We sell home-therapy products under our own brand and have them made under contract. We need a heated pneumatic rehabilitation glove that opens and closes the hand of a person who has lost its use after a stroke, working from our tabletop air unit.

1. Volume: 20,000 right-hand gloves a year, one adult size, wrists 160 to 180 mm round.
2. Each of the five digits moves on its own. Total bend from straight: 220° for index, middle and ring finger, 180° for thumb and little finger.
3. Every driven bend leaves the wearer 0.10 N m for opening and 0.17 N m for closing, and turns at 25°/s.
4. Each fingertip carries 0.06 kg, a fifth of a full 0.3 kg cup.
5. A limp finger must not be drawn back past straight.
6. What sits on a digit is at most 22 mm wide and 30 mm high above the cloth. The glove with its hose weighs at most 350 g.
7. The back of the hand is warmed. Skin stays below 43 °C (IEC 60601-1), even if the heat stays on.
8. Our unit gives -60 to +100 kPa on five valved lines, 10 l/min in all. Its ports are 5.6 mm bores in a row at 7.5 mm pitch. Beside them are two latch slots, 5.2 and 6.2 mm high, whose ledges start 24.2 mm from the middle and end 3.8 mm behind the face. Heat comes from a 3.5 mm round socket with a third contact for a temperature signal: 5 V, 0.8 A.
9. The unit stands up to 0.5 m away. A 30 N tug on the hose must not harm the glove or unplug it.
10. Our service desk must be able to renew a leaking air part without cutting cloth or breaking a glued joint.
11. Factory cost: 35 dollars or less.
12. The maker sews gloves and moulds small plastic parts. It moulds one material per shot and cannot reshape a moulding afterwards.

**Design reasoning**

**1. What the hand asks of each bend**

The supply is fixed at -60 to +100 kPa, so torque must come from area and lever. Closing needs 0.17 N m and opening 0.10 N m at every bend. The fingertip load asks less: 0.06 kg × 9.81 × 0.127 m = 0.075 N m at the first bend of a straight finger. Torque therefore sizes the actuator, inside 22 mm of width and 30 mm of height.

**2. Push to close, suck to open**

A strip that cannot lengthen runs along the back of each digit, with bellows above it. Pressure lengthens the bellows and the digit curls; vacuum shortens them and it opens.

The alternative is pressure one way and a return spring. The spring would have to give 0.10 N m with the finger straight, and more as it closes. Of the 0.23 N m that pressure gives (decision 3), at most 0.13 would be left for closing. A larger bellows could make that up, but it needs more air, and the pump has little to spare. The unit gives vacuum anyway, so both directions use air.

**3. Bellows size and height**

Crests are 19 mm and roots 12.5 mm, with a 0.4 mm wall. The mean inside diameter is about 15 mm, so the working area is 175 mm². The axis stands 13 mm above the middle of the strip.

- Closing: 175 mm² × 0.1 MPa × 13 mm = 228 N mm. After the folds and strip take their share, I estimate 0.17 N m in the fist.
- Opening: 175 × 0.06 × 13 = 137 N mm. Straightening the folds and strip takes an estimated 35, which leaves 0.10 N m.

A lower axis at 10.5 mm would just keep the crests off the strip. It gives 110 N mm for opening. Folds and strip would then take only about 25, but the 85 left is still too little. At 13 mm the arches stand 23.4 mm above the cloth.

**4. Many short bellows between arches**

One long bellows per finger has fewer joints, but nothing holds its middle to the strip, so it would bow away under pressure. I hold it every 23 mm with an arch 8 mm long, which leaves gaps of 15 mm. Index, middle and ring finger get six bellows; thumb and little finger get five. That makes 28.

Each bend works from 7° back to 46° curled. The first one, on the flat of the hand, stops at 20°. A long finger reaches 20 + 5 × 46 = 250°, a short digit 20 + 4 × 46 = 204°.

All bends but the first are moulded at 26°. From there a bellows stretches 4.5 mm (13 mm × 20°) and shortens 7.5 mm (13 mm × 33°). Moulded straight, it would have to stretch 10.4 mm.

**5. A strip made of links**

A whole strip in one shot saves joints. But moulded flat, it would take another 7 N mm from closing, which has none to spare; moulded in its curl, it needs a large tool for each length. The cost aim decides for links: a root link, a repeated link and a tip arch build both lengths. The price is more hand assembly.

Links are TPU of 85 Shore A, injection moulded. The strip is 19 mm wide and 1.8 mm thick, and is itself the hinge. With a modulus of about 25 MPa, 26° takes 25 × 9.2 mm⁴ × 0.45 / 15 mm = 7 N mm. Twice the thickness would take eight times that, two fifths of the opening torque.

Each link ends in an upright eye that stands in a slot of the next arch. The bellows' thrust of 17.5 N pulls on a tongue of 13 × 1.8 mm, at 0.75 MPa.

**6. Air joints that come apart**

Glued necks would seal, but item 10 rules them out. A PP coupler is pressed into every arch but the first, through the eye inside it, and so also pins the links. A bellows neck bored to 9.2 mm stretches over the 9.8 mm shank and snaps behind a 10.6 mm barb. On the shank the neck measures 10.6 mm outside, in an arch bored to 10.3 mm, so the soft arch presses it down as a seal.

The bellows are soft LDPE, extrusion blow moulded, because no core could be drawn out of the folds. Their necks leave the mould thick and are bored to size. They are bought in finished, as the glove's maker cannot bore a moulding. At the root arch a PP nipple takes the tube; the tip arch is closed.

**7. Cloth for a hand with little feeling**

The back is stretch knit and the palm grip cloth, each in one piece from wrist to fingertips, with a side wall round each digit. All panels are die-cut flat and flatlocked edge to edge, which leaves no seam allowance inside.

The cuff is one padded band whose end runs on as a flap. At its widest the inside girth is 2 × 84 + π × (5 + 7.5), about 207 mm. Drawn in to 160 mm, the 75 mm of hooks still overlap the loops by about 28 mm.

**8. Heat without a hot spot**

A bought carbon-fibre pad of 4 W covers 4,880 mm² under the back of the hand: 820 W/m². I estimate 42 °C at the skin if it stays on. A thermistor reports to the unit, and a bimetal cut-out opens at 43 °C. A 1 mm lining covers pad and wires.

**9. Hose, hand box and plug**

Five polyurethane tubes, 5 mm outside and 3 mm bore, come as one ribbon. An ABS box over the wrist spreads them from 5.2 to 8.7 mm pitch and joins the heater's wires on a small board with a resettable fuse. Base and lid squeeze the ribbon by 0.8 mm where it enters. Eight stitch holes tie the base to webbing on the cuff. A 30 N tug puts 30 / 8 = 3.8 N of shear on each, and its 10 mm lever up to 30 × 10 / (8 × 4) = 9.4 N of lift on the front four. The heater lead is longer than the hose, so a tug falls on the hose.

The plug carries five spigots with O-rings, squeezed 25 %, between two latches. These must hold 5 × 24.6 mm² × 0.1 MPa = 12 N of air pressure besides the tug. It is acetal, because nylon grows in damp air and would shift the outer spigots, which have only 0.15 mm of clearance all round. The latches differ in height, so it goes in one way up.

**Making**

- Injection moulded: links, tip arches, couplers, nipples, box and plug, each in one material.
- Blow moulded and bored by a supplier: a straight bellows and a curved one.
- Die-cut: all cloth panels, webbing and patches.
- Etched and soldered by a board shop: the junction board.
- Bought: heater, cut-out, thermistor, hose, lead with its plug, connectors, O-rings, screws, binding, hose tie.

**Assembly and service**

1. Sew the heater and lining under the back, then the side walls, then the palm.
2. Sew patches, binding, webbing and box base to the cuff, and the cuff to the glove. Draw the heater's wires up into the base.
3. Fit board, connectors, grommet and hose. Close the lid with four screws from below, with the cuff folded away.
4. Set each arch over the eye before it, and press in couplers and nipple. Squeeze each bellows short and push its wetted necks home.
5. Push the nipples into the tubes and bond the strips to the cloth.
6. Fit the plug, O-rings and hose tie.

To renew a bellows, pull its necks off the couplers and snap in another. The strip stays bonded.

**Check against the brief**

1. Volume and wrist: moulds and dies suit 20,000 a year, but cavities and labour for 460,000 links and 560,000 couplers have to be worked out; the cuff's range is met, from 207 mm down to 160.
2. Separate digits: met, one air line each. Bend: met, 250° for 220° and 204° for 180°.
3. Torque: to be tested; the estimates only just reach 0.10 and 0.17 N m, and if samples fall short, area or lever must grow. Speed: to be tested. Filling everything takes about 155 cm³ at 2 bar absolute, or 310 cm³ of free air: 1.9 s at 10 l/min, against 2.1 s for 53° at 25°/s. With the stops that item 5 needs it is 46° in 1.8 s, but the straight glove still holds about 110 cm³ at 0.4 bar absolute, so 310 - 44 = 266 cm³ is enough, in 1.6 s. The pump will deliver less against pressure, and 266 cm³ in 1.84 s takes 8.7 l/min on average, so the buyer must give its flow curve.
4. Fingertip load: to be tested. It needs 0.075 N m, plus the weight of strip and finger, yet to be worked out, against an estimated 0.17 when closing but only 0.10 when opening. Gripping a whole cup is also to be tested, as the swing at the thumb's base is not driven.
5. Limp finger: missed by the glove alone. It can draw a finger 42° back, and only the unit's vacuum setting prevents it. About -15 kPa brings the empty strip straight. Each bend must get a stop at straight that keeps within the 22 mm width and 30 mm height of item 6 and still lets the bellows out.
6. Size: met without the stops of item 5, 19 mm wide and 23.4 mm high; to be checked once they are drawn. Mass: 310 g estimated, to be weighed.
7. Skin temperature: to be tested, as the 42 °C is an estimate and the cut-out opens only at the limit itself. The pad must be weakened until the warmest skin stays below 43 °C with the heat left on under a blanket; the test has to set its power, and the highest heat level may be lost.
8. Unit's ports: bores and slots met, with 5.3 mm spigots in 5.6 mm at 7.5 mm pitch, and latches 5 and 6 mm high in 5.2 and 6.2 mm. The catches clear their ledges by only 0.05 mm, so that tolerance must be settled before the mould is cut. Heater supply: to be tested, as the pad draws 4 W / 5 V = 0.8 A, all that the socket gives; the weaker pad must leave room for its tolerance.
9. Reach: met, about 0.65 m of hose from hand box to plug for 0.5 m. Tug: to be tested at clamp, stitches and plug barbs, and at the latches, which take 30 + 12 = 42 N.
10. Renewal: bellows, hose and O-rings are held without glue or seams, but pulling a neck off its barb is to be tested, with the stops of item 5 in place. Missed for the tip arch, which closes the air way and is bonded to the cloth. The coupler in it must be closed at its far end, so that the arch holds no air, and the arch vented, or trapped air pushes the coupler back out; that takes one more mould insert and a vent pin. Vacuum would pull the closed coupler back with 175 mm² × 0.06 MPa = 10.5 N, and its hold in the arch has to be worked out. Couplers and nipples are pressed in too, but reaching them on a bonded strip is to be tested.
11. Cost: not costed, so 35 dollars isn't shown; parts and hand assembly must be priced before release. Shared link moulds and flat-cut cloth serve it. The price of the bought-in bellows and board counts in it.
12. Maker's limits: met. Each moulding is one material per shot and stays as it leaves the mould. Boring the necks of the bellows is work on a finished moulding, and the junction board needs a board shop, so both are bought in finished.

The bellows would squirm at an estimated 1.2 bar, so the glove must not run empty at full pressure. Whether the unit can prevent that is still to be asked of the buyer. First samples must prove the wall at the crests and the life of the folds.

**Open points**

The model below still lacks:

- the stops at straight and the weaker pad; no glove may go to a wearer without them
- the closed tip coupler and the vent in its arch, which like the stops hold up the release of the moulds

design.py (build123d, millimetres) builds the pieces and their assembly, and ends with product, the parts list, where each made piece names the folder of its shop programs. Its other words: bodies: what moves as one, the first standing still; joins: how the copies of a body hold; joints: a tree, each at 0 in the pose drawn; cables: drawn only; order: each copy with the way it comes from, and how far; show: about six seconds of the product at work; stands: false if it is held, hung or bolted down; slings: cloth or cord fast to two bodies; bends: pressed aside as the other moves; limbs: a latch, tab or flap that bends as part of its piece; yearly: how many are made in a year; spec: the ratings, loads, sizes and flows of such a product; drives: what moves each axis; tools: tool points with their payload. Part 1 of 2:

FILE: design.py
"""Heated pneumatic hand rehabilitation glove, right hand, with its hose and plugs.

Each digit carries a strip with ribbed arches and a bellows between every two arches. Air lengthens the bellows, the
strip keeps its length, and the digit curls; vacuum opens it. Pump and valves stand in a tabletop unit of their own.
"""

import functools
import math
from collections import namedtuple
from itertools import accumulate, pairwise

from build123d import *


# The back of the hand, at the middle of the strips: its place, and its yaw, pitch and roll
HAND_POSE = (60, 0, 95.5), 0, -6.5, 5.5
# Digits: x and y of the root arch on the back of the hand; its splay, lift and roll; the number of bellows.
DIGITS = {
    "little": (-4, -30, -18, 0, 0, 5),
    "ring": (1, -7, -5, 1, 0, 6),
    "middle": (5, 16, 9, 4.5, 0, 6),
    "index": (-5, 38, 19, 6, 0, 6),
    "thumb": (-20, 58, 42, 0, 10, 5),
}
BEND = 26  # degrees of each segment as the empty glove lies; the first, on the flat of the hand, is straight
BACK_BEND, FULL_BEND = -7, 46  # the same with the hand opened past flat, and in a fist

# Strip with its arches, in TPU of 85 Shore A. It is a chain of links, one for each bellows, so that the same moulds serve every finger and
# glove size. A link is one shot: an arch, the flexure ahead of it, and an eye that the coupler pins in the slot of the next arch
ARCH_L, ARCH_W, GAP = 8, 19, 15
PITCH = ARCH_L + GAP
STRIP_T = 1.8
AXIS = 13  # bellows axis above the middle of the strip
GROOVE_R, GROOVE_DEEP, GROOVE_PITCH = 0.9, 0.5, 2.2
SIDE_GROOVES, CROWN_GROOVES = 5, 5
FOOT_L, FOOT_H, FOOT_R = 1.8, 1.1, 2  # the blend of the strip into an arch
ARCH_EDGE, ROOT_EDGE = 0.8, 2.5  # radii on the faces of an arch, and on the back of the root arch
TIP_ARCH_L, DOME_L = 10, 5.5  # the ribbed part of the tip arch, and its shut end
END_DROP = 1.5  # the arches at root and tip are so much lower than the others
EYE_T, EYE_W, EYE_PLAY = 2, 13, 0.1
POCKET_L, POCKET_W, POCKET_TOP, DOME_POCKET_X = 5, 10, 5.7, 5  # root arch and dome are cored out from below
SEAT_D, BLIND_D, SEAT_LEAD_IN = 10.3, 9, 0.5  # the bore of an arch, and its blind end that grips the last barb
DRAFT = 1

# Bellows, blown in soft LDPE with 18 % of vinyl acetate (EVA, 40 MPa). Each reaches from one arch to the next, and can be renewed
CREST_D, ROOT_D, FOLDS = 19, 12.5, 5
CREST_W, FOLD_LAND, FOLD_GAP = 0.85, 0.3, 0.3
BELLOWS_WALL, NECK_D, NECK_X = 0.4, 10, 0.9  # a neck ends so far from the middle of its arch
NECK_BORE = NECK_D - 2 * BELLOWS_WALL  # the necks leave the mould thick, and are bored to size

# Couplers: the band is pressed into an arch; a neck is stretched over each shank and snaps behind its barb, and the arch,
# 0.3 tight on it, presses it down as a seal
SHANK_D, CATCH_D, CATCH_X, POINT_D, POINT_X = 9.8, 10.6, 5, 8.6, 7
BAND_D, BAND_L, COUPLER_BORE = 10.9, 1.4, 7

# Tubes, barbs and inlet nipple
TUBE_D, PEELED_D, TUBE_BORE, RIBBON_PITCH, RIBBON_WEB = 5, 4.9, 3, 5.2, 1.6
SWELL_D, SWELL_L, SWELL_CONE = 6.3, 7, 2.5
BARB_D, BARB_CREST, BARB_TIP, BARB_L, BARB_CONE = 3.6, 4.2, 3, 6.5, 3
AIR_D, PIN_DRAFT = 1.6, 0.6
COLLAR_D, COLLAR_L = 13, 1.2
CHANNELS = range(-2, 3)  # little finger to thumb

# Glove: a back of stretch knit and a palm of grip cloth, each in one piece from the wrist to the five tips, and a side wall round each digit.
# All are cut flat and flatlocked edge to edge, so they have no seam allowance. In the empty glove they lie in flats and rolls
CLOTH = 1
BACK_Z = -(STRIP_T + CLOTH) / 2
# Folds across the hand, from the knuckles to the cuff: x where y is 0, slant toward the wrist on the thumb's side, angle (down is plus), radius
BACK_FOLDS = [(-19, 10, -45, 3), (-23.5, 9.5, 71, 4)]
PALM_POSE = (20, 0, -12.5), 0, 9, -5  # the flat under the knuckles
PALM_FOLDS = [(1, 17, 29, 10), (-10, 15, -42, 9), (-21, 19, 58, 6), (-31, 19, -23, 14)]
STALL_W, THUMB_W = 23, 28  # across the back of a stall
WALL_LEAN, WALL_R, WALL_DROP = 13, 70, 5  # the walls lean in toward the pad; their rolls; the middle of a wall below the back
TIP_RUN, TIP_R = 17, 7  # a stall's end, from the middle of the tip arch, and the rolls of the wall round it
KNUCKLE_R = 15  # where the back of a stall leaves the flat of the hand
NAIL_RUN, NAIL_TURN, NAIL_R = 12, 42, 10  # where the back turns down over the tip
CROTCHES, CROTCH_R = [(21, 46), (22, 46), (27, 38), (25, 42)], 3  # each web begins so far from the root arches, and slopes forward by so much
# Pads: how far ahead of the root arch each leaves the palm; then distance along the strip, depth under it and radius of each turn.
# A pad is cut for a straight finger, and its spare length lies in a crease
PADS = {
    "little": (41, [(86, 8, 18), (123, 18, 11)]),
    "ring": (49, [(76, 12, 14), (94, 18, 10), (109, 11, 9), (127, 14, 30), (147, 14, 14)]),
    "middle": (47, [(74, 12, 9), (90, 20, 7), (105, 11, 10), (147, 14, 14)]),
    "index": (55, [(89, 21, 6), (104, 11, 12), (147, 14, 14)]),
    "thumb": (54, [(86, 18, 16), (104, 15, 24), (124, 15, 12)]),
}
PAD_ROOT_R, TIP_DEPTH = 5, 9
WAIST_YAW, WAIST_R = (-14, -22), (20, 12)  # how the side walls leave the cuff, at the little finger and at the thumb
HEEL_AT, HEEL_YAW, HEEL_R = (-26, -26), -46, 24  # where the hand widens from its waist to the little finger
LANES = (-80, -29, 5, 40, 77, 140)  # y between the stalls
WEB_ARCH, WEB_RUN, WEB_DROP = 2, 6, 3  # a stall folds on the hand so far past this arch, and so far under the strip
SEAM_STEP, ROLL_STEP = 2, 12  # the seams are plotted at so many mm, and in a roll at so many degrees

# Cuff: one band of padded cloth, flat as it lies empty. It is sewn to the glove once round, and runs on over its own start as the flap.
CUFF_POSE = (13, 44, 85), -5, 2, 14  # the middle of its seam with the glove
CUFF_L, CUFF_FLAT, CUFF_R, CUFF_T = 53, 84, 5, 3  # along the arm; across, between its round sides; inside those; thick
FLAP_END, FLAP_R, FLAP_SEAM_Y, THREAD_D = 47, 10, 14, 0.5
BINDING_W, BINDING_T = 4, 0.8  # tape folded over the edge: how far it laps onto each face
PATCH_W, PATCH_T, PATCH_R, HOOK_Y, LOOP_Y = 38, 1, 3, (-39, 36), (-10, 36)

# Heater under the back of the hand. At 820 W/m2 the skin is estimated to reach 42 C if it stays on; the test under a blanket has yet to set a weaker pad
HEATER_OUTLINE = [(-48, 0), (-8, -32), (14, -32), (14, 42), (-6, 66), (-41, 62)]
HEATER_T, VOLTS, HEATER_WATTS = 1, 5, 4
LINING_OUTLINE = [(-68, 5), (-47, -3), (-7, -34), (16, -34), (16, 43), (-4, 68), (-60, 64)]
LINING_T, WIRE_ROOM = 1, 2.5  # the wires pass under the seam of the cuff, above the lining
CUTOUT, THERMISTOR = (13.5, 5.4, 2.4), (5, 2.4, 1.6)
CUTOUT_AT, THERMISTOR_AT = (-2, 26), (-4, 4)
HEATER_LEADS_AT, HEATER_POLES = (-48, 22), [(-38, 30), (12, 26)]

# Hand box
BOX_AT = (-7, 9, 97)
BOX_L, BOX_W, BOX_H, BOX_R, BOX_EDGE = 36, 62, 16, 3.5, 2
BOX_SEAM, SEAM_GAP, BOX_WALL = 10, 0.2, 1.6
OUTLET_PITCH, FAN = 8.7, 18  # each tube leaves the box turned by FAN degrees more than the last
HOSE_GRIP = 0.8  # base and lid squeeze the tubes by 16 %
PEEL_X = -12
SCREW_X, SCREW_Y = 9, 23.5
HEAD_ROOM_D, HEAD_ROOM_H, TOWER_D, TOWER_H, CLEAR_D = 4.8, 2, 7, 3.4, 2.7
TOWER_STEP = 2  # the rear towers stand higher, so that the lid shuts one way round only
BOSS_D, PILOT_D = 4.4, 1.8
RIB_X, RIB_T, RIB_W, RIB_H, RIB_PLAY = 4, 0.9, 1.4, 1.6, 0.2  # ribs that reach into the base and set the lid on it
LEAD_D, LEAD_Y = 2.5, -18
GROMMET_D, GROMMET_NECK, GROMMET_FLANGE, GROMMET_BOOT = 7, 4.5, 1.5, 8  # moulded on the lead, with a flange on each side of the wall
WIRE_D, WIRE_HOLE_D, WIRE_HOLE_X = 0.8, 4.5, 9.5  # through floor, webbing and cuff
CLAMP_X, CLAMP_T, CLAMP_W, WIRE_GRIP = 3, 1.2, 8, 0.15  # a rib presses the wires against the board
STRAP_X, STRAP_W, STRAP_T, STRAP_R = 6, 20, 1, 2  # a loop of webbing, sewn to the base like a button, and at both ends to the cuff
STRAP_ENDS, STRAP_TURN_Y, STRAP_TURN = (-44, 54), -18, 122
CUFF_HOLE = (-9, -21)  # for the wires
STITCH_D, STITCH_X, STITCH_PITCH = 1.5, 9.5, 8
BOARD_X, BOARD_W, BOARD_T, BOARD_R = (-2, 14), 54, 1, 1.5
BOARD_HOLE, INLET_Y, HEATER_PORT_Y = 2.7, -14, 10
SOCKET_MOUTH_X, POLE_PITCH, HOUSING_L, HOUSING_H = -1.2, 1, 2, 2.8  # JST SH; only what stands out of the socket

# Ribbon hose: a point on its middle line, and the way across it toward the thumb's tube; 0.7 m of its length
HOSE = [
    ((-47, 10, 105), (0.1, 0.9, -0.5)),
    ((-63, 7, 95), (0.4, 0.6, -0.7)),
    ((-75, -10, 72), (0.5, 0.6, -0.6)),
    ((-66, -30, 56), (0.2, 0.6, -0.7)),
    ((-46, -45, 49), (0, 0.5, -0.9)),
    ((-6, -36, 47), (-0.1, 0.3, -1)),
    ((11, -15, 51), (0, 0.2, -1)),
    ((15, 23, 52), (-0.2, 0, -1)),
    ((0, 66, 51), (-0.4, -0.1, -0.9)),
    ((-38, 95, 60), (-0.4, -0.1, -0.9)),
    ((-77, 91, 81), (-0.3, 0.2, -0.9)),
    ((-117, 66, 80), (0, 0.6, -0.8)),
    ((-167, 46, 67), (0.2, 0.7, -0.7)),
    ((-196, 25, 39), (0.7, 0.4, -0.7)),
    ((-202, -6, 14), (1, 0.1, -0.2)),
]
HOSE_SECTIONS, PEEL_L = 60, 24
TIE_AT, TIE_W, TIE_T = 0.76, 14, 1.2

# Plugs for the tabletop unit
PLUG_AT, JACK_AT = (-200, -76), (-236, -74)
PLUG_L, PLUG_W, PLUG_H, PORT_PITCH = 20, 41, 9, 7.5
PLUG_RIB, PLUG_RIB_R, PLUG_WEB, PLUG_ROWS = 1.2, 0.3, 1.6, 4
SPIGOT_D, SPIGOT_L, SEAL_D, SEAL_W, SEAL_AT, SEAL_CORD = 5.3, 8, 4, 1.4, 4.5, 1  # O-ring 4 x 1 in a port of 5.6
SEAL_GROOVE_D = 4.1  # it squeezes the ring by 25 %; the plug is acetal, which keeps the pitch of the ports in damp air
PIPE_D, PIPE_X = 2.2, 2
LATCH_GAP, LATCH_T, LATCH_ROOT, LATCH_AT = 1.6, 2, 6, 4  # two arms hook behind the socket's sides
LATCH_CATCH, LATCH_UNDERCUT, LATCH_LAND = 1, 0.15, 0.5  # the catch leans back, so that a pull draws it in
BUTTON_X, BUTTON_H = (14, 19), 1  # squeezed to let go
LATCH_H = {-1: 5, 1: 6}  # unlike, so that the plug goes in one way up only
JACK_D, JACK_L, JACK_BOOT_D, JACK_BOOT_L, JACK_PIN_D, JACK_PIN_L = 7.5, 14, 5.5, 10, 3.5, 14  # 3.5 mm jack, IEC 60603-11

# The heater lead, longer than the hose on each side of the tie, and the loops of cord on the cuff
LEAD = [(-46, -15, 105), (-60, -21, 101), (-80, -23, 92), (-110, -37, 70), (-130, -75, 32), (-142, -142, 6), (-166, -136, 6), (-166, -60, 22), (-150, -12, 50), (-130, 25, 62), (-126, 52, 60), (-138, 63, 63)]
LEAD_END = [(-200, 56, 42), (-242, 32, 14), (-246, -20, 4)]
CORD_D = 1.5
CORD_LOOPS = [
    [(-45, 6, 84), (-49, 3, 81), (-54, -1, 80), (-58, -3, 78), (-54, -2, 76), (-50, 0, 76), (-46, 1, 76)],
    [(-46, 0, 70), (-49, -2, 72), (-54, -4, 74), (-58, -6, 73), (-55, -6, 69), (-50, -4, 65), (-46, 2, 66)],
]

SLOPE = math.tan(math.radians(DRAFT))
HAND, PALM, CUFF = (Pos(at) * Rot(0, 0, yaw) * Rot(0, pitch, 0) * Rot(roll, 0, 0) for at, yaw, pitch, roll in (HAND_POSE, PALM_POSE, CUFF_POSE))
BOX = Pos(BOX_AT)
PLUG = Pos(*PLUG_AT, PLUG_H / 2) * Rot(0, 0, -90)
JACK = Pos(*JACK_AT, JACK_D / 2) * Rot(0, 0, -90)
SCREWS = [(x, y, TOWER_STEP * (x < 0)) for x in (-SCREW_X, SCREW_X) for y in (-SCREW_Y, SCREW_Y)]


# Places along a digit: x runs to the tip, z points away from the finger, the origin lies in the middle of the strip
def along(bend, run):
    """The place that lies run past the middle of an arch, where the strip is bent by bend before the next."""
    if not bend:
        return Pos(run, 0, 0)
    radius, curved = GAP / math.radians(bend), min(max(run - ARCH_L / 2, 0), GAP)
    return Pos(ARCH_L / 2, 0, -radius) * Rot(0, bend * curved / GAP, 0) * Pos(run - ARCH_L / 2 - curved, 0, radius)


def chain(bends, first=Location()):
    """The arches at these bends."""
    return list(accumulate(bends, lambda place, bend: place * along(bend, PITCH), initial=first))


def curl(digit):
    return [0] + [BEND] * (DIGITS[digit][-1] - 1)


def arches(digit, hand=Location()):
    x, y, splay, lift, roll, _ = DIGITS[digit]
    rise = ARCH_W / 2 * math.sin(math.radians(roll))  # a rolled strip stands on its edge
    return chain(curl(digit), hand * Pos(x, y, rise) * Rot(0, 0, splay) * Rot(0, -lift, 0) * Rot(roll, 0, 0))


def across(place):
    return Plane(place * Plane.YZ.location)


def room(low, high):
    return Solid.make_box(*(Vector(high) - Vector(low)), Plane(Vector(low)))


# Actuator
def arch_outline(width, centre=AXIS):
    with BuildSketch() as outline:
        with Locations((0, centre)):
            Circle(width / 2)
            Rectangle(width, centre + STRIP_T / 2, align=(Align.CENTER, Align.MAX))
    return outline.face()


def seat(blind, start=-ARCH_L / 2 - FOLD_GAP):
    """The bore of an arch, with a lead-in at each open face."""
    throat, mouth = ARCH_L / 2 - 2 * SEAT_LEAD_IN, SEAT_D / 2 + SEAT_LEAD_IN
    if blind:
        front = [(BAND_L / 2, SEAT_D / 2), (BAND_L, BLIND_D / 2), (POINT_X + FOLD_GAP, BLIND_D / 2)]
    else:
        front = [(throat, SEAT_D / 2), (ARCH_L / 2 + FOLD_GAP, mouth)]
    with BuildPart() as hole:
        with BuildSketch(Plane.XY.offset(AXIS)):
            Polygon((start, 0), (start, mouth), (-ARCH_L / 2 - FOLD_GAP / 2, mouth), (-throat, SEAT_D / 2), *front, (front[-1][0], 0), align=None)
        revolve(axis=Axis((0, 0, AXIS), (1, 0, 0)))
    return hole.part


def eye(play=0.0, below=0.0):
    """The end of a link, about the arch that it stands in: a tongue under that arch's rear wall, and a plate. With play, the slot for it."""
    with BuildPart() as plate:
        extrude(Plane.YZ.offset(play) * arch_outline(EYE_W + 2 * play), -EYE_T - play)
        add(room((-ARCH_L / 2, -EYE_W / 2 - play, -STRIP_T / 2 - below), (play, EYE_W / 2 + play, STRIP_T / 2 + play)))
    return plate.part


def pocket(x, low=-STRIP_T):
    with BuildPart() as core:
        with BuildSketch(Pos(x, 0, POCKET_TOP)):
            Rectangle(POCKET_L, POCKET_W)
        extrude(amount=low - POCKET_TOP, taper=-DRAFT)
    return core.part


@functools.cache
def arch(length=ARCH_L, drop=0.0, rear_edge=ARCH_EDGE):
    """A ribbed arch; its faces are drafted from the parting along its crown."""
    out, step = ARCH_W / 2 + GROOVE_R - GROOVE_DEEP, GROOVE_PITCH / (ARCH_W / 2)
    spots = [(out, AXIS - k * GROOVE_PITCH) for k in range(SIDE_GROOVES)]
    spots += [(out * math.cos(k * step), AXIS + out * math.sin(k * step)) for k in range(1, CROWN_GROOVES + 1)]
    with BuildPart() as block:
        extrude(Plane.YZ * arch_outline(ARCH_W, AXIS - drop), ARCH_L, both=True)
        with BuildSketch():
            Polygon(*(((length - ARCH_L) / 2 + side * (length / 2 - abs(y) * SLOPE), side * y) for side in (1, -1) for y in (-ARCH_W, 0, ARCH_W)), align=None)
        extrude(amount=2 * AXIS, both=True, mode=Mode.INTERSECT)
        for side, radius in ((-1, rear_edge), (1, ARCH_EDGE)):
            fillet([edge for edge in block.edges() if side * edge.center().X > ARCH_L / 3 and edge.center().Z > 0 and abs(edge.center().Y) > 1], radius)
        with BuildSketch(Plane.YZ):
            with Locations([(side * y, z - drop) for y, z in spots for side in (-1, 1)]):
                Circle(GROOVE_R)
        extrude(amount=ARCH_L, both=True, mode=Mode.SUBTRACT)
    return block.part


def flexure(bend):
    """The strip from inside one arch to the face of the next, with a foot at each."""
    def at(run, height):
        spot = (along(bend, run) * Pos(0, 0, height)).position
        return spot.X, spot.Z

    face, top = ARCH_L / 2, STRIP_T / 2
    with BuildPart() as strip:
        with BuildSketch(Plane.XZ):
            with BuildLine():
                for start, height in ((face, -top), (face + FOOT_L, top)):
                    points = at(start, height), at(PITCH / 2, height), at(PITCH - start, height)
                    ThreePointArc(*points) if bend else Line(*points[::2])
                Polyline(at(face, -top), at(face - FOOT_L, -top), at(face - FOOT_L, top + FOOT_H), at(face, top + FOOT_H))
                Line(at(PITCH - face, -top), at(PITCH - face, top + FOOT_H))
                for run, side in ((face, 1), (PITCH - face, -1)):
                    RadiusArc(at(run, top + FOOT_H), at(run + side * FOOT_L, top), -side * FOOT_R)
            make_face()
        extrude(amount=ARCH_W / 2, both=True)
    return strip.part


def eye_bore(beyond=EYE_T):
    return Solid.make_cylinder(SEAT_D / 2, EYE_T + beyond, across(Pos(-EYE_T, 0, AXIS)))


def make_link(bend):
    """About its arch. The straight link is the first of a strip: its arch has a rounded back, and no slot."""
    with BuildPart() as link:
        add([arch() if bend else arch(ARCH_L, END_DROP, ROOT_EDGE), flexure(bend), along(bend, PITCH) * eye()])
        add([eye(EYE_PLAY) if bend else pocket(0), seat(False), along(bend, PITCH) * eye_bore()], mode=Mode.SUBTRACT)
    return link.part


def make_tip_arch():
    radius = ARCH_W / 2 - ARCH_EDGE
    with BuildPart() as dome:
        with BuildSketch(Plane.YZ):
            add(arch_outline(2 * radius, AXIS - END_DROP))
            split(bisect_by=Plane.YZ)
        revolve(axis=-Axis.Z, revolution_arc=180)
    with BuildPart() as tip:
        add([arch(TIP_ARCH_L, END_DROP), Pos(TIP_ARCH_L - ARCH_L / 2 + DOME_L - radius, 0) * dome.part])
        add([eye(EYE_PLAY), seat(True), pocket(DOME_POCKET_X)], mode=Mode.SUBTRACT)
    return tip.part


def in_bellows(bend, run):
    """The place on the axis of a bellows, about its middle."""
    return (along(bend, PITCH / 2) * Pos(0, 0, AXIS)).inverse() * along(bend, run) * Pos(0, 0, AXIS)


def bellows_skin(bend, inside=False, beyond=0.0):
    """What the outer or the inner skin of a bellows encloses, running on beyond both necks."""
    first, fold, wall = ARCH_L / 2 + FOLD_GAP, (GAP - 2 * FOLD_GAP) / FOLDS, BELLOWS_WALL * inside
    land, crest = (CREST_W, FOLD_LAND) if inside else (FOLD_LAND, CREST_W)
    roots = [NECK_D, *[ROOT_D] * (FOLDS - 1), NECK_D]
    rings = [(NECK_X - beyond, 0, NECK_D)]
    for k in range(FOLDS):
        run = first + k * fold
        rings += [(run, land / 2, roots[k]), *((run + fold / 2, side * crest / 2, CREST_D) for side in (-1, 1)), (run + fold, -land / 2, roots[k + 1])]
    rings += [(PITCH - NECK_X + beyond, 0, NECK_D)]
    with BuildPart() as skin:
        for run, shift, d in rings:
            with BuildSketch(across(in_bellows(bend, run) * Pos(shift, 0, 0) * Rot(90, 0, 0))):
                Circle(d / 2 - wall)
        loft(ruled=True)
    return skin.part


def make_bellows(bend):
    with BuildPart() as bellows:
        add(bellows_skin(bend))
        add(bellows_skin(bend, inside=True, beyond=1), mode=Mode.SUBTRACT)
    return bellows.part


SHANK = [(0, BAND_D / 2), (BAND_L / 2, SEAT_D / 2), (BAND_L / 2, SHANK_D / 2), (CATCH_X, SHANK_D / 2), (CATCH_X, CATCH_D / 2), (POINT_X, POINT_D / 2), (POINT_X, 0)]


def make_coupler():
    with BuildPart() as coupler:
        with BuildSketch():
            Polygon((0, 0), *SHANK, align=None)
        revolve(axis=Axis.X)
        add(air_way(0, POINT_X, COUPLER_BORE), mode=Mode.SUBTRACT)
        mirror(about=Plane.YZ)
    return coupler.part


def barb_line():
    """Half the outline of a barb that points to -x from x = 0."""
    crest = BARB_CONE - BARB_L
    return [(-BARB_L, 0), (-BARB_L, BARB_TIP / 2), (crest, BARB_CREST / 2), (crest, BARB_D / 2), (0, BARB_D / 2)]


def air_way(x, run, d=AIR_D):
    """A bore that widens from x on."""
    with BuildPart() as bore:
        with BuildSketch(Plane.YZ.offset(x)):
            Circle(d / 2)
        extrude(amount=run, taper=-PIN_DRAFT)
    return bore.part


COLLAR_X = -ARCH_L / 2 - COLLAR_L
INLET = Pos(COLLAR_X, 0, AXIS)  # where the tube ends, on the root arch


def make_inlet_nipple():
    """About the middle of the root arch: a barb for the tube, a collar that stops on the arch, and half a coupler."""
    back, lean = -ARCH_L / 2, SLOPE * COLLAR_D / 2
    collar = [(COLLAR_X + lean, COLLAR_D / 2), (back, COLLAR_D / 2), (back, SHANK_D / 2), (-BAND_L, SHANK_D / 2)]
    with BuildPart() as nipple:
        with BuildSketch():
            Polygon(*((COLLAR_X + x, r) for x, r in barb_line()), *collar, *SHANK, align=None)
        revolve(axis=Axis.X)
        add(nipple_bore(), mode=Mode.SUBTRACT)
    return nipple.part


def nipple_bore(beyond=0.0):
    return air_way(COLLAR_X - BARB_L, BARB_L + COLLAR_L) + air_way(-ARCH_L / 2, ARCH_L / 2 + POINT_X + beyond, COUPLER_BORE)


# Cloth. A panel is a flat pattern; from its first flat, runs of rolls and flats lead outward
Roll = namedtuple("Roll", "flat place radius angle beyond")  # where it begins in the pattern and in the glove; plus turns down; the flat after it


def ruling(roll, share):
    """The line across a roll at this share of its width: its place in the pattern, and in the glove."""
    radius, turn = math.copysign(roll.radius, roll.angle), math.radians(share * roll.angle)
    up = roll.place.z_dir * math.cos(turn) + roll.place.x_dir * math.sin(turn)
    flat = Plane(roll.flat.origin + roll.flat.x_dir * radius * turn, roll.flat.x_dir)
    return flat, Plane(roll.place.origin + (up - roll.place.z_dir) * radius, roll.place.y_dir.cross(up), up)


def laid(roll, share):
    """Where the pattern lies when it touches the roll along that line."""
    flat, place = ruling(roll, share)
    return Plane(place.location * flat.location.inverse())


def run_of(first, planes, radii):
    """The rolls by which cloth passes from one plane into the next."""
    rolls, pattern = [], first
    for (before, after), radius in zip(pairwise([first, *planes]), radii):
        side, angle = before.z_dir.cross(after.z_dir).normalized(), before.z_dir.get_angle(after.z_dir)
        ahead = side.cross(before.z_dir)
        reach = (after.origin - before.origin).dot(after.z_dir) / ahead.dot(after.z_dir)
        crease, sense = before.origin + ahead * reach, math.copysign(1, reach)
        if (after.origin - crease).cross(side).length < abs(reach):
            crease += side * side.dot(after.origin - crease)
        place = Plane(crease - ahead * sense * radius * math.tan(math.radians(angle / 2)), ahead * sense, before.z_dir)
        roll = Roll(Plane(pattern.location.inverse() * place.location), place, radius, sense * angle, None)
        pattern = laid(roll, 1)
        rolls.append(roll._replace(beyond=pattern))
    return rolls


def lying(first, runs, spot):
    """Where the pattern lies at one of its spots."""
    for run in runs:
        for roll in run:
            share = (spot - roll.flat.origin).dot(roll.flat.x_dir) / (roll.radius * math.radians(abs(roll.angle)))
            if share <= 0:
                break
            first = laid(roll, share) if share < 1 else roll.beyond
    return first


def crossings(outline, line):
    """Where the line across a place runs over the pattern, from right to left: at each end the number of the corner before, and the point."""
    into = line.forward_transform
    seen = [point.transform(into) for point in outline]
    hits = sorted((a.Y + (b.Y - a.Y) * a.X / (a.X - b.X), k) for k, (a, b) in enumerate(pairwise(seen + seen[:1])) if (a.X > 0) != (b.X > 0))
    ends = min(zip(hits[::2], hits[1::2]), key=lambda pair: max(pair[0][0], -pair[1][0]))
    return [(k, line.origin + line.y_dir * y) for y, k in ends]


def parted_at(outline, line):
    """An anticlockwise outline, cut along that line: what lies ahead of it, and what behind."""
    (i, right), (k, left) = crossings(outline, line)
    corners, count = outline[i + 1:] + outline[:i + 1], (k - i) % len(outline)
    ahead, behind = ([p for p in part if min((p - right).length, (p - left).length) > CLOTH / 5] for part in (corners[:count], corners[count:]))
    return [right, *ahead, left], [left, *behind, right]


def smooth_edges(outline):
    """An outline in stretches from one sharp corner to the next."""
    sides = [b - a for a, b in pairwise([outline[-1], *outline, outline[0]])]
    sharp = [k for k, (a, b) in enumerate(pairwise(sides)) if a.get_angle(b) > 2 * ROLL_STEP or max(a.length, b.length) > 3 * SEAM_STEP]
    return [(outline * 2)[i:k + 1] for i, k in pairwise([*sharp, sharp[0] + len(outline)])]


def flat_cloth(plane, outline, thickness):
    with BuildPart() as flat:
        with BuildSketch(plane.offset(-thickness / 2)):
            with BuildLine():
                for points in smooth_edges(outline):
                    Spline(*points) if len(points) > 2 else Line(*points)
            make_face()
        extrude(amount=thickness)
    return flat.part


def shares(roll):
    steps = math.ceil(abs(roll.angle) * max(1 / ROLL_STEP, math.radians(roll.radius) / SEAM_STEP)) + 1
    return [k / steps for k in range(steps + 1)]


def rolled_cloth(roll, outline, thickness):
    with BuildPart() as rolled:
        sections = []
        for share in shares(roll):
            (_, right), (_, left) = crossings(outline, ruling(roll, share)[0])
            half = Vector(0, 0, thickness / 2)
            sections.append(laid(roll, share) * Face(Wire.make_polygon([right - half, left - half, left + half, right + half])))
        loft(sections)
    return rolled.part


def panel(first, runs, outline, thickness=CLOTH):
    """A pattern with its rolls put in, from the end of each run back to the first flat."""
    parts, rest = [], outline
    for run in runs:
        for roll in reversed(run):
            beyond, rest = parted_at(rest, ruling(roll, 1)[0])
            parts += [flat_cloth(roll.beyond, beyond, thickness), rolled_cloth(roll, outline, thickness)]
            rest = parted_at(rest, roll.flat)[1]
    with BuildPart() as cloth:
        add(flat_cloth(first, rest, thickness).fuse(*parts, glue=True, tol=1e-4))
    return cloth.part


# Glove, about the back of the hand
BACK = Plane.XY.offset(BACK_Z)


def fold_planes(first, folds):
    planes = [first]
    for x, slant, angle, _ in folds:
        crease, further = (planes[-1].intersect(Axis(spot, (0, 0, 1))) for spot in (Vector(x, 0), Vector(x - math.tan(math.radians(slant)), 1)))
        normal, line = planes[-1].z_dir, further - crease
        planes.append(Plane(Plane(crease + line * PITCH, x_dir=normal.cross(line), z_dir=normal).location * Rot(0, angle, 0) * Pos(CLOTH, 0)))
    return planes[1:]


def wrist_run(first, folds, depth=0.0):
    """The rolls from the knuckles to the cuff, of a layer that lies depth under the panel."""
    return run_of(first.offset(-depth), [plane.offset(-depth) for plane in fold_planes(first, folds)], [radius - math.copysign(depth, angle) for _, _, angle, radius in folds])


@functools.cache
def back_run(digit):
    """The back of a stall lies against each arch of its strip."""
    places = arches(digit)[2:]
    nail = places[-1] * Pos(NAIL_RUN, 0, BACK_Z) * Rot(0, NAIL_TURN, 0) * Pos(CLOTH, 0)
    return run_of(BACK, [*(Plane(place).offset(BACK_Z) for place in places), Plane(nail)], [KNUCKLE_R, *[GAP / math.radians(BEND) + BACK_Z] * (len(places) - 1), NAIL_R])


@functools.cache
def pad_run(digit):
    places, (root, turns) = arches(digit), PADS[digit]
    tip = len(places) - 1
    points = [Plane(PALM).intersect(Axis(places[0] * Pos(root, 0)))]
    for run, depth, _ in [*turns, (tip * PITCH + TIP_RUN, TIP_DEPTH, 0)]:
        points.append((places[run // PITCH] * along(BEND * (run // PITCH < tip), run % PITCH) * Pos(0, 0, -depth)).position)
    planes = [Plane((a + b) / 2, z_dir=(b - a).cross(Plane(places[0]).y_dir)) for a, b in pairwise(points)]
    return run_of(Plane(PALM), planes, [PAD_ROOT_R, *(radius for _, _, radius in turns)])


def wall_plane(place, heading, out, lean):
    """It faces outward along heading, and meets the back so far out from the place."""
    return across(place * Rot(0, 0, heading) * Pos(out, 0, BACK_Z) * Rot(0, lean, 0) * Pos(0, 0, -WALL_DROP))


def wall_end(digit, side):
    """The end of a wall on the little finger's side (-1) or the thumb's (1): in a crotch, or on the cuff."""
    k = list(DIGITS).index(digit) + (side > 0)
    if k in (0, len(DIGITS)):
        return across(HAND.inverse() * CUFF * Pos(0, side * (CUFF_FLAT / 2 + CUFF_R + CLOTH / 2)) * Rot(0, 0, WAIST_YAW[k > 0] + side * 90))
    pair, (run, slope) = list(DIGITS)[k - 1:k + 1], CROTCHES[k - 1]
    a, b = ((arches(name)[0] * Pos(run, 0)).position for name in pair)
    return wall_plane(Pos((a.X + b.X) / 2, (a.Y + b.Y) / 2), sum(DIGITS[name][2] for name in pair) / 2, 0, -slope)


@functools.cache
def wall_run(digit):
    """A wall runs up one side of its digit, round the tip, and down the other side."""
    places, half = arches(digit), (THUMB_W if digit == "thumb" else STALL_W) / 2
    web = [places[2] * along(BEND, PITCH / 2)]
    near, far = ([wall_plane(place, heading, half, WALL_LEAN) for place in (places[1:4] if digit == outer else web) + places[4:]] for heading, outer in ((-90, "little"), (90, "thumb")))
    tip = [wall_plane(places[-1] * Pos(TIP_RUN - half, 0), heading, half, WALL_LEAN * abs(heading) / 90) for heading in (-45, 0, 45)]
    flats = [(wall_plane(Pos(HEEL_AT), HEEL_YAW - 90, 0, WALL_LEAN), WAIST_R[0]), (near[0], HEEL_R)] if digit == "little" else [(near[0], CROTCH_R)]
    flats += [(plane, WALL_R) for plane in near[1:]] + [(plane, TIP_R) for plane in (*tip, far[-1])] + [(plane, WALL_R) for plane in far[-2::-1]]
    return run_of(wall_end(digit, -1), *zip(*flats, (wall_end(digit, 1), WAIST_R[1] if digit == "thumb" else CROTCH_R)))


def pierce(first, runs, point, way):
    """Where the line through point along way meets a panel next: the point, and the spot of the pattern."""
    planes = [first]
    for roll in (roll for run in runs for roll in run):
        radius = math.copysign(roll.radius, roll.angle)
        a, b = (roll.place.to_local_coords(end) + Vector(0, 0, radius) for end in (point, point + way))
        slant, off = math.atan2(b.X - a.X, b.Z - a.Z), (a.X * b.Z - a.Z * b.X) / math.hypot(b.X - a.X, b.Z - a.Z) / radius
        turns = (slant + math.asin(off), slant + math.pi - math.asin(off)) if abs(off) < 1 else ()
        planes += [roll.beyond, *(laid(roll, share) for turn in turns if 0 < (share := math.degrees(math.remainder(turn, math.tau)) / roll.angle) < 1)]
    hits = [((plane.origin - point).dot(plane.z_dir) / slope, plane) for plane in planes if (slope := way.dot(plane.z_dir))]
    for reach, plane in sorted(hits, key=lambda hit: abs(hit[0])):
        spot = plane.to_local_coords(point + way * reach)
        if (lying(first, runs, spot).from_local_coords(spot) - point - way * reach).length < 1e-4:
            return point + way * reach, Vector(spot.X, spot.Y)


@functools.cache
def seams(digit):
    """The two seams of a wall, stitch by stitch, in the patterns of the back, the wall's upper edge, the palm and the wall's lower edge."""
    start, rolls = wall_end(digit, -1), wall_run(digit)
    panels = (BACK, [wrist_run(BACK, BACK_FOLDS), back_run(digit)]), (Plane(PALM), [wrist_run(Plane(PALM), PALM_FOLDS), pad_run(digit)])
    lines = [(start, start), *((laid(roll, share), ruling(roll, share)[1]) for roll in rolls for share in shares(roll)), (rolls[-1].beyond, wall_end(digit, 1))]
    rungs = [(wall, [pierce(*cloth, line.origin, line.y_dir) for cloth in panels]) for wall, line in lines]
    stitches = rungs[:1]
    for (wall, before), (next_wall, after) in pairwise(rungs):
        steps = math.ceil(max((b - a).length for (a, _), (b, _) in zip(before, after)) / SEAM_STEP)
        for n in range(1, steps):
            top, low = (a + (b - a) * n / steps for (a, _), (b, _) in zip(before, after))
            stitches.append((wall, [pierce(*cloth, end, low - top) for cloth, end in zip(panels, (top, low))]))
        stitches.append((next_wall, after))
    return list(zip(*([edge for point, spot in hits for edge in (spot, Vector(*tuple(wall.to_local_coords(point))[:2]))] for wall, hits in stitches)))


def back_pattern():
    return BACK, [wrist_run(BACK, BACK_FOLDS), *map(back_run, DIGITS)], [spot for k, digit in enumerate(DIGITS) for spot in seams(digit)[0][k > 0:]]


def palm_pattern():
    return Plane(PALM), [wrist_run(Plane(PALM), PALM_FOLDS), *map(pad_run, DIGITS)], [spot for k, digit in enumerate(DIGITS) for spot in seams(digit)[2][k > 0:]]


def wall_pattern(digit):
    return wall_end(digit, -1), [wall_run(digit)], [*seams(digit)[3], *reversed(seams(digit)[1])]


def make_glove_back():
    return panel(*back_pattern())


def make_glove_palm():
    return panel(*palm_pattern())


def make_wall(digit):
    return panel(*wall_pattern(digit))


def heater_pattern():
    depth = (CLOTH + HEATER_T) / 2
    return BACK.offset(-depth), [wrist_run(BACK, BACK_FOLDS, depth)], [Vector(corner) for corner in HEATER_OUTLINE]


def make_heater():
    return panel(*heater_pattern(), HEATER_T)


@functools.cache
def under_heater(x, y):
    """The place on the underside of the heater at this spot of its pattern."""
    return HAND * lying(*heater_pattern()[:2], Vector(x, y)).location * Pos(x, y, -HEATER_T / 2) * Rot(180, 0, 0)


def lining_pattern():
    """It hangs under the cut-out, follows the heater to the wrist, and covers the wires inside the cuff."""
    depth = HEATER_T + (CLOTH + LINING_T) / 2
    first, in_cuff = BACK.offset(-depth - CUTOUT[2]), Plane(HAND.inverse() * CUFF * Pos(CUFF_HOLE)).offset(CUFF_R - WIRE_ROOM - LINING_T / 2)
    planes = [*(plane.offset(-depth) for plane in fold_planes(BACK, BACK_FOLDS)), in_cuff]
    radii = [*(roll.radius for roll in wrist_run(BACK, BACK_FOLDS, depth)), CUFF_R]
    return first, [run_of(first, planes, radii)], [Vector(corner) for corner in LINING_OUTLINE]


def make_lining():
    return panel(*lining_pattern(), LINING_T)


def capsule(size):
    with BuildPart() as part:
        Box(*size, align=(Align.CENTER, Align.CENTER, Align.MIN))
        fillet(part.edges().filter_by(Axis.X), size[2] / 3)
    return part.part


def make_cutout():
    return capsule(CUTOUT)


def make_thermistor():
    return capsule(THERMISTOR)


# Cuff, about the middle of its seam with the glove
BAND_Z = CUFF_R + CUFF_T / 2  # the middle of the band, above and below the wrist
FLAP_Z = -BAND_Z - 2 * PATCH_T - CUFF_T


def cuff_line(x, end):
    """The middle of the band: under the wrist, up round the thumb's side, over the wrist, down, and on as the flap to y = end."""
    half = CUFF_FLAT / 2
    with BuildLine() as line:
        under = Line((x, -half, -BAND_Z), (x, half, -BAND_Z))
        over = Line((x, half, BAND_Z), (x, -half, BAND_Z))
        flap = Line((x, -half, FLAP_Z), (x, end, FLAP_Z))
        for before, after in pairwise((under, over, flap)):
            TangentArc(before @ 1, after @ 0, tangent=before % 1)
    return line.wire()


def make_cuff():
    with BuildPart() as cuff:
        with BuildSketch(Plane.XZ.offset(CUFF_FLAT / 2)):
            with Locations((-CUFF_L / 2, -BAND_Z)):
                Rectangle(CUFF_L, CUFF_T)
        sweep(path=cuff_line(-CUFF_L / 2, FLAP_END))
        fillet(cuff.edges().filter_by(Axis.Z).group_by(Axis.Y)[-1], FLAP_R)
        with Locations((*CUFF_HOLE, BAND_Z)):
            Cylinder(WIRE_HOLE_D / 2, CUFF_T, mode=Mode.SUBTRACT)
    return cuff.part


def make_cuff_binding():
    """Tape folded over the cuff's mouth, round the end of the flap, and back along the flap's other edge."""
    with BuildLine() as edge:
        add(cuff_line(-CUFF_L, 0))
        FilletPolyline(*((x, y, FLAP_Z) for x, y in ((-CUFF_L, 0), (-CUFF_L, FLAP_END), (0, FLAP_END), (0, -CUFF_FLAT / 2))), radius=FLAP_R)
    with BuildPart() as binding:
        with BuildSketch(Plane.XZ.offset(CUFF_FLAT / 2)):
            with Locations((-CUFF_L, -BAND_Z)):
                Circle(CUFF_T / 2 + BINDING_T)
                Rectangle(BINDING_W, CUFF_T + 2 * BINDING_T, align=(Align.MIN, Align.CENTER))
                Rectangle(BINDING_W, CUFF_T, align=(Align.MIN, Align.CENTER), mode=Mode.SUBTRACT)
        sweep(path=edge.wire())
    return binding.part


def make_patch(span):
    with BuildPart() as patch:
        with BuildSketch():
            RectangleRounded(PATCH_W, span[1] - span[0], PATCH_R)
        extrude(amount=PATCH_T)
    return patch.part


def strap_pattern():
    """About the hand box: flat under its floor, and down to the cuff on either side."""
    top = Pos(STRAP_X, 0, -STRAP_T / 2) * Rot(0, 0, CUFF_POSE[1])
    foot = BOX.inverse() * CUFF * Pos(-STRAP_W / 2, 0, CUFF_R + CUFF_T + STRAP_T / 2)
    near = [Plane(top * Pos(0, STRAP_TURN_Y) * Rot(STRAP_TURN, 0, 0) * Pos(0, -CUFF_R)), Plane(foot * Rot(180, 0, 0))]
    outline = [Vector(side * STRAP_W / 2, y) for side in (1, -1) for y in STRAP_ENDS[::side]]
    return Plane(top), [run_of(Plane(top), planes, [STRAP_R] * 2) for planes in (near, [Plane(foot)])], outline


def make_box_strap():
    with BuildPart() as strap:
        add(panel(*strap_pattern(), STRAP_T))
        with Locations((WIRE_HOLE_X, 0)):
            Hole(WIRE_HOLE_D / 2, 2 * STRAP_T)
    return strap.part


# Hand box, about the middle of its underside
@functools.cache
def ribbon_outline():
    with BuildSketch() as outline:
        with GridLocations(RIBBON_PITCH, 0, len(CHANNELS), 1):
            Circle(TUBE_D / 2)
        Rectangle((len(CHANNELS) - 1) * RIBBON_PITCH, RIBBON_WEB)
    return outline.face()


def box_tray(seam, floor, edge):
    """An open tray from the seam to the outside of its floor, with notches that grip the tubes and hold the lead's grommet."""
    way = math.copysign(1, floor - seam)
    with BuildPart() as tray:
        with BuildSketch(Plane.XY.offset(seam)):
            RectangleRounded(BOX_L, BOX_W, BOX_R)
        extrude(amount=floor - seam, taper=DRAFT)
        fillet(tray.edges().group_by(Axis.Z)[-1 if way > 0 else 0], edge)
        with BuildSketch(Plane.XY.offset(seam)):
            RectangleRounded(BOX_L - 2 * BOX_WALL, BOX_W - 2 * BOX_WALL, BOX_R - BOX_WALL)
        extrude(amount=floor - seam - way * BOX_WALL, taper=DRAFT, mode=Mode.SUBTRACT)
        fillet(tray.edges(Select.LAST).group_by(Axis.Z)[-1 if way > 0 else 0], BOX_WALL / 2)
        with BuildSketch(across(Pos(BOX_L / 2, 0, BOX_SEAM))):
            for k in CHANNELS:
                with Locations((k * OUTLET_PITCH, 0)):
                    slant = math.radians(abs(k) * FAN)
                    SlotOverall(TUBE_D / math.cos(slant) + BOX_WALL * math.tan(slant), TUBE_D - HOSE_GRIP)
        extrude(amount=2 * BOX_WALL, both=True, mode=Mode.SUBTRACT)
        with BuildSketch(across(Pos(-BOX_L / 2, 0, BOX_SEAM))):
            SlotOverall((len(CHANNELS) - 1) * RIBBON_PITCH + TUBE_D, TUBE_D - HOSE_GRIP)
            with Locations((LEAD_Y, 0)):
                Circle(GROMMET_NECK / 2)
        extrude(amount=2 * BOX_WALL, both=True, mode=Mode.SUBTRACT)
    return tray.part


def make_box_base():
    with BuildPart() as base:
        add(box_tray(BOX_SEAM - SEAM_GAP / 2, 0, BOX_EDGE / 2))
        for x, y, step in SCREWS:  # the front towers are lower by the board that lies on them
            top = TOWER_H + step + BOARD_T * (x < 0)
            with BuildSketch(Pos(x, y, top)):
                Circle(TOWER_D / 2)
            extrude(amount=BOX_WALL - top, taper=-DRAFT)
            add(head_room(x, y, step), mode=Mode.SUBTRACT)
        with BuildSketch():
            with Locations([(x, y) for x, y, _ in SCREWS]):
                Circle(CLEAR_D / 2)
            with Locations((WIRE_HOLE_X, 0)):
                Circle(WIRE_HOLE_D / 2)
            with Locations((STITCH_X, 0)):
                with GridLocations(STITCH_PITCH, STITCH_PITCH, 2, 4):
                    Circle(STITCH_D / 2)
        extrude(amount=BOX_SEAM, mode=Mode.SUBTRACT)
        top = TOWER_H - WIRE_D + WIRE_GRIP
        with BuildSketch(Pos(CLAMP_X, 0, top)):
            Rectangle(CLAMP_T, CLAMP_W)
        extrude(amount=BOX_WALL - top, taper=-DRAFT)
    return base.part


def head_room(x, y, step):
    with BuildPart() as pocket:
        with BuildSketch(Pos(x, y, HEAD_ROOM_H + step)):
            Circle(HEAD_ROOM_D / 2)
        extrude(amount=-HEAD_ROOM_H - step, taper=-DRAFT)
    return pocket.part


def make_box_lid():
    seat, roof = TOWER_H + BOARD_T, BOX_H - BOX_WALL
    with BuildPart() as lid:
        add(box_tray(BOX_SEAM + SEAM_GAP / 2, BOX_H, BOX_EDGE))
        for x, y, step in SCREWS:
            with BuildSketch(Pos(x, y, seat + step)):
                Circle(BOSS_D / 2)
            extrude(amount=roof - seat - step, taper=-DRAFT)
            with BuildSketch(Pos(x, y, seat + step)):
                Circle(PILOT_D / 2)
            extrude(amount=roof - seat - step - 0.2, taper=PIN_DRAFT, mode=Mode.SUBTRACT)
        for level, gap in ((BOX_SEAM - RIB_H, RIB_PLAY), (BOX_SEAM + SEAM_GAP / 2, -RIB_PLAY)):
            with BuildSketch(Plane.XY.offset(level)):
                with GridLocations(2 * RIB_X, BOX_W - 2 * (BOX_WALL + gap) - RIB_W, 2, 2):
                    Rectangle(RIB_T, RIB_W)
            extrude(amount=roof - level, taper=-DRAFT)
    return lid.part


def make_board():
    with BuildPart() as board:
        with BuildSketch():
            with Locations((sum(BOARD_X) / 2, 0)):
                RectangleRounded(BOARD_X[1] - BOARD_X[0], BOARD_W, BOARD_R)
            with Locations([(x, y) for x, y, _ in SCREWS if x > 0]):
                Circle(BOARD_HOLE / 2, mode=Mode.SUBTRACT)
        extrude(amount=BOARD_T)
    return board.part


def make_housing(poles):
    with BuildPart() as housing:
        Box(HOUSING_L, (poles + 1) * POLE_PITCH, HOUSING_H, align=(Align.MAX, Align.CENTER, Align.MIN))
    return housing.part

def make_grommet():
    """About the outside of the box's wall."""
    inside, bore, neck, flange = BOX_WALL + SEAM_GAP / 2, LEAD_D / 2, GROMMET_NECK / 2, GROMMET_D / 2
    boot = [(0, neck), (0, flange), (-GROMMET_FLANGE, flange), (-GROMMET_FLANGE, neck), (-GROMMET_BOOT, bore + 0.5), (-GROMMET_BOOT, bore)]
    with BuildPart() as grommet:
        with BuildSketch():
            Polygon((inside + GROMMET_FLANGE, bore), (inside + GROMMET_FLANGE, flange), (inside, flange), (inside, neck), *boot, align=None)
        revolve(axis=Axis.X)
    return grommet.part


def make_screw():
    with BuildPart() as screw:
        with BuildSketch(Plane.XZ):
            Polygon((0, -9.5), (0.2, -9.5), (1.1, -7.7), (1.1, 0), (2.1, 0), (2.1, 1.05), (1.4, 1.8), (0, 1.8), align=None)
        revolve(axis=Axis.Z)
        with BuildSketch(Plane.XY.offset(1.8)):
            Rectangle(2, 0.5)
            Rectangle(0.5, 2)
        extrude(amount=-1, mode=Mode.SUBTRACT)
    return screw.part


# Hose
@functools.cache
def hose_stations():
    """Planes square to the ribbon from the box to where it is peeled for the plug; their x lies across it."""
    start, end = BOX * Pos(-BOX_L / 2 - 1, 0, BOX_SEAM), PLUG * Pos(-SWELL_L - SWELL_CONE - PEEL_L, 0, 0)
    points = [start.position, *(Vector(point) for point, _ in HOSE), end.position]
    runs = [0, *accumulate((b - a).length for a, b in zip(points, points[1:]))]
    beside = [point + Vector(way) for point, way in zip(points, [(0, 1, 0), *(way for _, way in HOSE), (1, 0, 0)])]
    middle, edge = (Edge.make_spline(line, [Vector(-1, 0, 0), Vector(0, -1, 0)], parameters=runs, scale=False).geom_adaptor() for line in (points, beside))
    planes = []
    for k in range(HOSE_SECTIONS + 1):
        run = runs[-1] * k / HOSE_SECTIONS
        point, ahead = Vector(middle.Value(run)), Vector(middle.DN(run, 1)).normalized()
        way = Vector(edge.Value(run)) - point
        planes.append(Plane(point, x_dir=way - ahead * way.dot(ahead), z_dir=ahead))
    return planes


def tube_wall(path, d):
    return Shell.sweep(Wire.make_circle(d / 2, Plane(path @ 0, z_dir=path % 0)), path).faces()


def peeled_end(path, barb):
    """The skins of a single tube along path, whose end swells over the barb at that place."""
    cone = -SWELL_L - SWELL_CONE
    line = Polyline((cone, TUBE_BORE / 2), (-SWELL_L, BARB_D / 2), (0, BARB_D / 2), (0, SWELL_D / 2), (-SWELL_L, SWELL_D / 2), (cone, PEELED_D / 2))
    return [*tube_wall(path, PEELED_D), *tube_wall(path, TUBE_BORE), *(barb * Face.revolve(edge, 360, Axis.X) for edge in line.edges())]


def make_hose():
    """Five tubes joined by webs, peeled apart in the box and before the plug."""
    planes, inside = hose_stations(), across(BOX * Pos(PEEL_X, 0, BOX_SEAM))
    rim, ahead = ribbon_outline().outer_wire(), Vector(1, 0, 0)
    skins = [*Shell.make_loft([plane * rim for plane in planes]).faces(), *Shell.make_loft([inside * rim, planes[0] * rim], ruled=True).faces()]
    mouths = [Pos(k * RIBBON_PITCH, 0) * Wire.make_circle(PEELED_D / 2) for k in CHANNELS]
    skins += [plane * Face(rim, mouths) for plane in (inside, planes[-1])]
    for k, digit in zip(CHANNELS, DIGITS):
        centres = [plane.from_local_coords((k * RIBBON_PITCH, 0)) for plane in planes]
        first, outlet = ((BOX * Pos(x, k * pitch, BOX_SEAM)).position for x, pitch in ((PEEL_X, RIBBON_PITCH), ((BOX_L - BOX_WALL) / 2, OUTLET_PITCH)))
        fanned = ahead.rotate(Axis.Z, k * FAN)
        skins += tube_wall(Wire([Line(first, centres[0]), Edge.make_spline(centres, [planes[0].z_dir, planes[-1].z_dir], scale=False)]), TUBE_BORE)
        barb = arches(digit, HAND)[0] * INLET
        swell = (barb * Pos(-SWELL_L - SWELL_CONE, 0, 0)).position
        reach = (swell - outlet).length / 3.2
        with BuildLine() as path:
            Spline(first, outlet, tangents=(ahead, fanned), tangent_scalars=(1, 1))
            Bezier(outlet, outlet + fanned * reach, swell - Plane(barb).x_dir * reach, swell)
        skins += peeled_end(path.wire(), barb)
        barb = PLUG * Pos(0, k * PORT_PITCH, 0)
        swell = (barb * Pos(-SWELL_L - SWELL_CONE, 0, 0)).position
        skins += peeled_end(Spline(centres[-1], swell, tangents=(planes[-1].z_dir, planes[-1].z_dir), tangent_scalars=(1, 1)), barb)
    return Solid(Shell(skins))


def make_hose_tie():
    """Hook-and-loop tape round the ribbon and the lead."""
    width = (len(CHANNELS) - 1) * RIBBON_PITCH
    with BuildPart() as tie:
        for grow, mode in ((TIE_T, Mode.ADD), (0, Mode.SUBTRACT)):
            with BuildSketch():
                with Locations((LEAD_D / 2, 0)):
                    SlotCenterToCenter(width + LEAD_D, TUBE_D + 2 * grow)
            extrude(amount=TIE_W / 2, both=True, mode=mode)
    return tie.part


def make_hose_plug():
    """Five pipes in a grid of ribs, with a barb behind and an O-ring spigot in front of each, between two latches."""
    groove, end = PLUG_L + SEAL_AT, PLUG_L + SPIGOT_L
    row = (PLUG_L - PLUG_RIB) / PLUG_ROWS
    with BuildPart() as pipe:
        with BuildSketch():
            front = [(groove, SPIGOT_D / 2), (groove, SEAL_GROOVE_D / 2), (groove + SEAL_W, SEAL_GROOVE_D / 2), (groove + SEAL_W, SPIGOT_D / 2), (end - 0.6, SPIGOT_D / 2), (end, SPIGOT_D / 2 - 0.6), (end, 0)]
            Polygon(*barb_line(), (0.5, BARB_D / 2), (0.5, SPIGOT_D / 2), *front, align=None)
        revolve(axis=Axis.X)
    with BuildPart() as cell:
        with BuildSketch(Plane.XY.offset(PLUG_WEB / 2)):
            Rectangle(row - PLUG_RIB, PORT_PITCH - PLUG_RIB)
        extrude(amount=PLUG_H / 2, taper=-DRAFT)
        Cylinder(SPIGOT_D / 2, row, rotation=(0, 90, 0), mode=Mode.SUBTRACT)
        fillet(cell.edges(), PLUG_RIB_R)
        mirror(about=Plane.XY)
    with BuildPart() as plug:
        with BuildSketch():
            with Locations((PLUG_L / 2, 0)):
                RectangleRounded(PLUG_L, PLUG_W, 1)
        extrude(amount=PLUG_H / 2, both=True, taper=DRAFT)
        with Locations([(0, k * PORT_PITCH) for k in CHANNELS]):
            add(pipe.part)
        with Locations((PLUG_L / 2, 0)):
            with GridLocations(row, PORT_PITCH, PLUG_ROWS, len(CHANNELS)):
                add(cell.part, mode=Mode.SUBTRACT)
        body, catch = PLUG_W / 2 - PLUG_RIB / 2, PLUG_L + LATCH_AT
        inside = PLUG_W / 2 + LATCH_GAP
        outside = inside + LATCH_T
        hook = [(end, inside), (end, outside - LATCH_LAND), (catch + LATCH_LAND, outside + LATCH_CATCH), (catch - LATCH_UNDERCUT, outside + LATCH_CATCH), (catch, outside)]
        button = [(BUTTON_X[1], outside), (BUTTON_X[1], outside + BUTTON_H), (BUTTON_X[0] + BUTTON_H, outside + BUTTON_H), (BUTTON_X[0], outside)]
        heel = [(LATCH_ROOT, outside), (LATCH_ROOT - 2 * LATCH_T, body), (LATCH_ROOT, body), (LATCH_ROOT, inside - LATCH_LAND), (LATCH_ROOT + LATCH_LAND, inside)]
        prong = hook + button + heel
        for side, height in LATCH_H.items():
            with BuildSketch():
                Polygon(*[(x, side * y) for x, y in prong][::side], align=None)
            extrude(amount=height / 2, both=True)
        with Locations([(0, k * PORT_PITCH) for k in CHANNELS]):
            add(air_way(PIPE_X, -PIPE_X - BARB_L), mode=Mode.SUBTRACT)
            add(air_way(PIPE_X, end - PIPE_X, PIPE_D), mode=Mode.SUBTRACT)
    return plug.part


def make_o_ring():
    with BuildPart() as ring:
        Torus((SEAL_D + SEAL_CORD) / 2, SEAL_CORD / 2)
    return ring.part


def make_jack():
    ribs = [(k * JACK_BOOT_L / 4 + run - JACK_BOOT_L, JACK_BOOT_D / 2 - deep) for k in range(4) for run, deep in ((0, 0), (1.5, 0), (1.5, 0.8), (JACK_BOOT_L / 4, 0.8))]
    end = JACK_L + JACK_PIN_L
    with BuildPart() as jack:
        with BuildSketch():
            Polygon((-JACK_BOOT_L, 0), *ribs, (0, JACK_BOOT_D / 2), (4, JACK_D / 2), (JACK_L, JACK_D / 2), (JACK_L, JACK_PIN_D / 2), (end - 5, JACK_PIN_D / 2), (end - 4, 1.25), (end - 1.5, 1.5), (end, 0.6), (end, 0), align=None)
        revolve(axis=Axis.X)
    return jack.part


# The copies of each digit, from its root to its tip
PLACES = {}


def copy_of(piece, place):
    PLACES.setdefault(piece, []).append(place)
    return f"{piece}-{len(PLACES[piece])}"


def digit_copies(digit):
    places, axis = arches(digit, HAND), Pos(0, 0, AXIS)
    return {
        "links": [*(copy_of("Link" if bend else "Root link", place) for bend, place in zip(curl(digit), places)), copy_of("Tip arch", places[-1])],
        "barbs": [copy_of("Coupler" if n else "Inlet nipple", place * axis) for n, place in enumerate(places)],
        "bellows": [copy_of("Bellows" if bend else "Root bellows", place * along(bend, PITCH / 2) * axis) for bend, place in zip(curl(digit), places)],
    }


def copies(piece, shape):
    return [place * shape for place in PLACES[piece]]


COPIES = {digit: digit_copies(digit) for digit in DIGITS}
TIE = hose_stations()[round(TIE_AT * HOSE_SECTIONS)].location
LEAD_SOCKET, HEATER_SOCKET = (BOX * Pos(SOCKET_MOUTH_X, y, TOWER_H + BOARD_T) for y in (INLET_Y, HEATER_PORT_Y))
GROMMET = BOX * Pos(-BOX_L / 2, LEAD_Y, BOX_SEAM)
LOOPS, HOOKS = (CUFF * Pos(-CUFF_L / 2, sum(span) / 2, -CUFF_R - CUFF_T - k * PATCH_T) for k, span in enumerate((LOOP_Y, HOOK_Y), 1))
SEALS = [PLUG * across(Pos(PLUG_L + SEAL_AT + SEAL_W / 2, k * PORT_PITCH, 0)).location for k in CHANNELS]

if __name__ == "__main__":
    screw, o_ring = make_screw(), make_o_ring()
    assembly = Compound(children=[
        HAND * make_glove_back(),  # Glove back-1
        HAND * make_glove_palm(),  # Glove palm-1
        HAND * make_wall("little"),  # Little side wall-1
        HAND * make_wall("ring"),  # Ring side wall-1
        HAND * make_wall("middle"),  # Middle side wall-1
        HAND * make_wall("index"),  # Index side wall-1
        HAND * make_wall("thumb"),  # Thumb side wall-1
        HAND * make_heater(),  # Heater-1
        under_heater(*CUTOUT_AT) * make_cutout(),  # Thermal cut-out-1
        under_heater(*THERMISTOR_AT) * make_thermistor(),  # Thermistor-1
        HAND * make_lining(),  # Lining-1
        CUFF * make_cuff(),  # Cuff-1
        CUFF * make_cuff_binding(),  # Cuff binding-1
        HOOKS * make_patch(HOOK_Y),  # Hook patch-1
        LOOPS * make_patch(LOOP_Y),  # Loop patch-1
        *copies("Root link", make_link(0)),  # Root link
        *copies("Link", make_link(BEND)),  # Link
        *copies("Tip arch", make_tip_arch()),  # Tip arch
        *copies("Root bellows", make_bellows(0)),  # Root bellows
        *copies("Bellows", make_bellows(BEND)),  # Bellows
        *copies("Coupler", make_coupler()),  # Coupler
        *copies("Inlet nipple", make_inlet_nipple()),  # Inlet nipple
        BOX * make_box_strap(),  # Box strap-1
        BOX * make_box_base(),  # Box base-1
        BOX * make_box_lid(),  # Box lid-1
        BOX * Pos(0, 0, TOWER_H) * make_board(),  # Junction board-1
        LEAD_SOCKET * make_housing(3),  # Lead connector-1
        HEATER_SOCKET * make_housing(4),  # Heater connector-1
        GROMMET * make_grommet(),  # Lead grommet-1
        *[BOX * Pos(x, y, HEAD_ROOM_H + step) * Rot(180, 0, 0) * screw for x, y, step in SCREWS],  # Box screw
        make_hose(),  # Ribbon hose-1
        TIE * make_hose_tie(),  # Hose tie-1
        PLUG * make_hose_plug(),  # Hose plug-1
        *[place * o_ring for place in SEALS],  # O-ring
        JACK * make_jack(),  # Heater plug-1
    ])


def made(name, material, finish, **more):
    return {name: {"folder": name.lower().replace(" ", "_"), "material": material, "finish": finish, **more}}
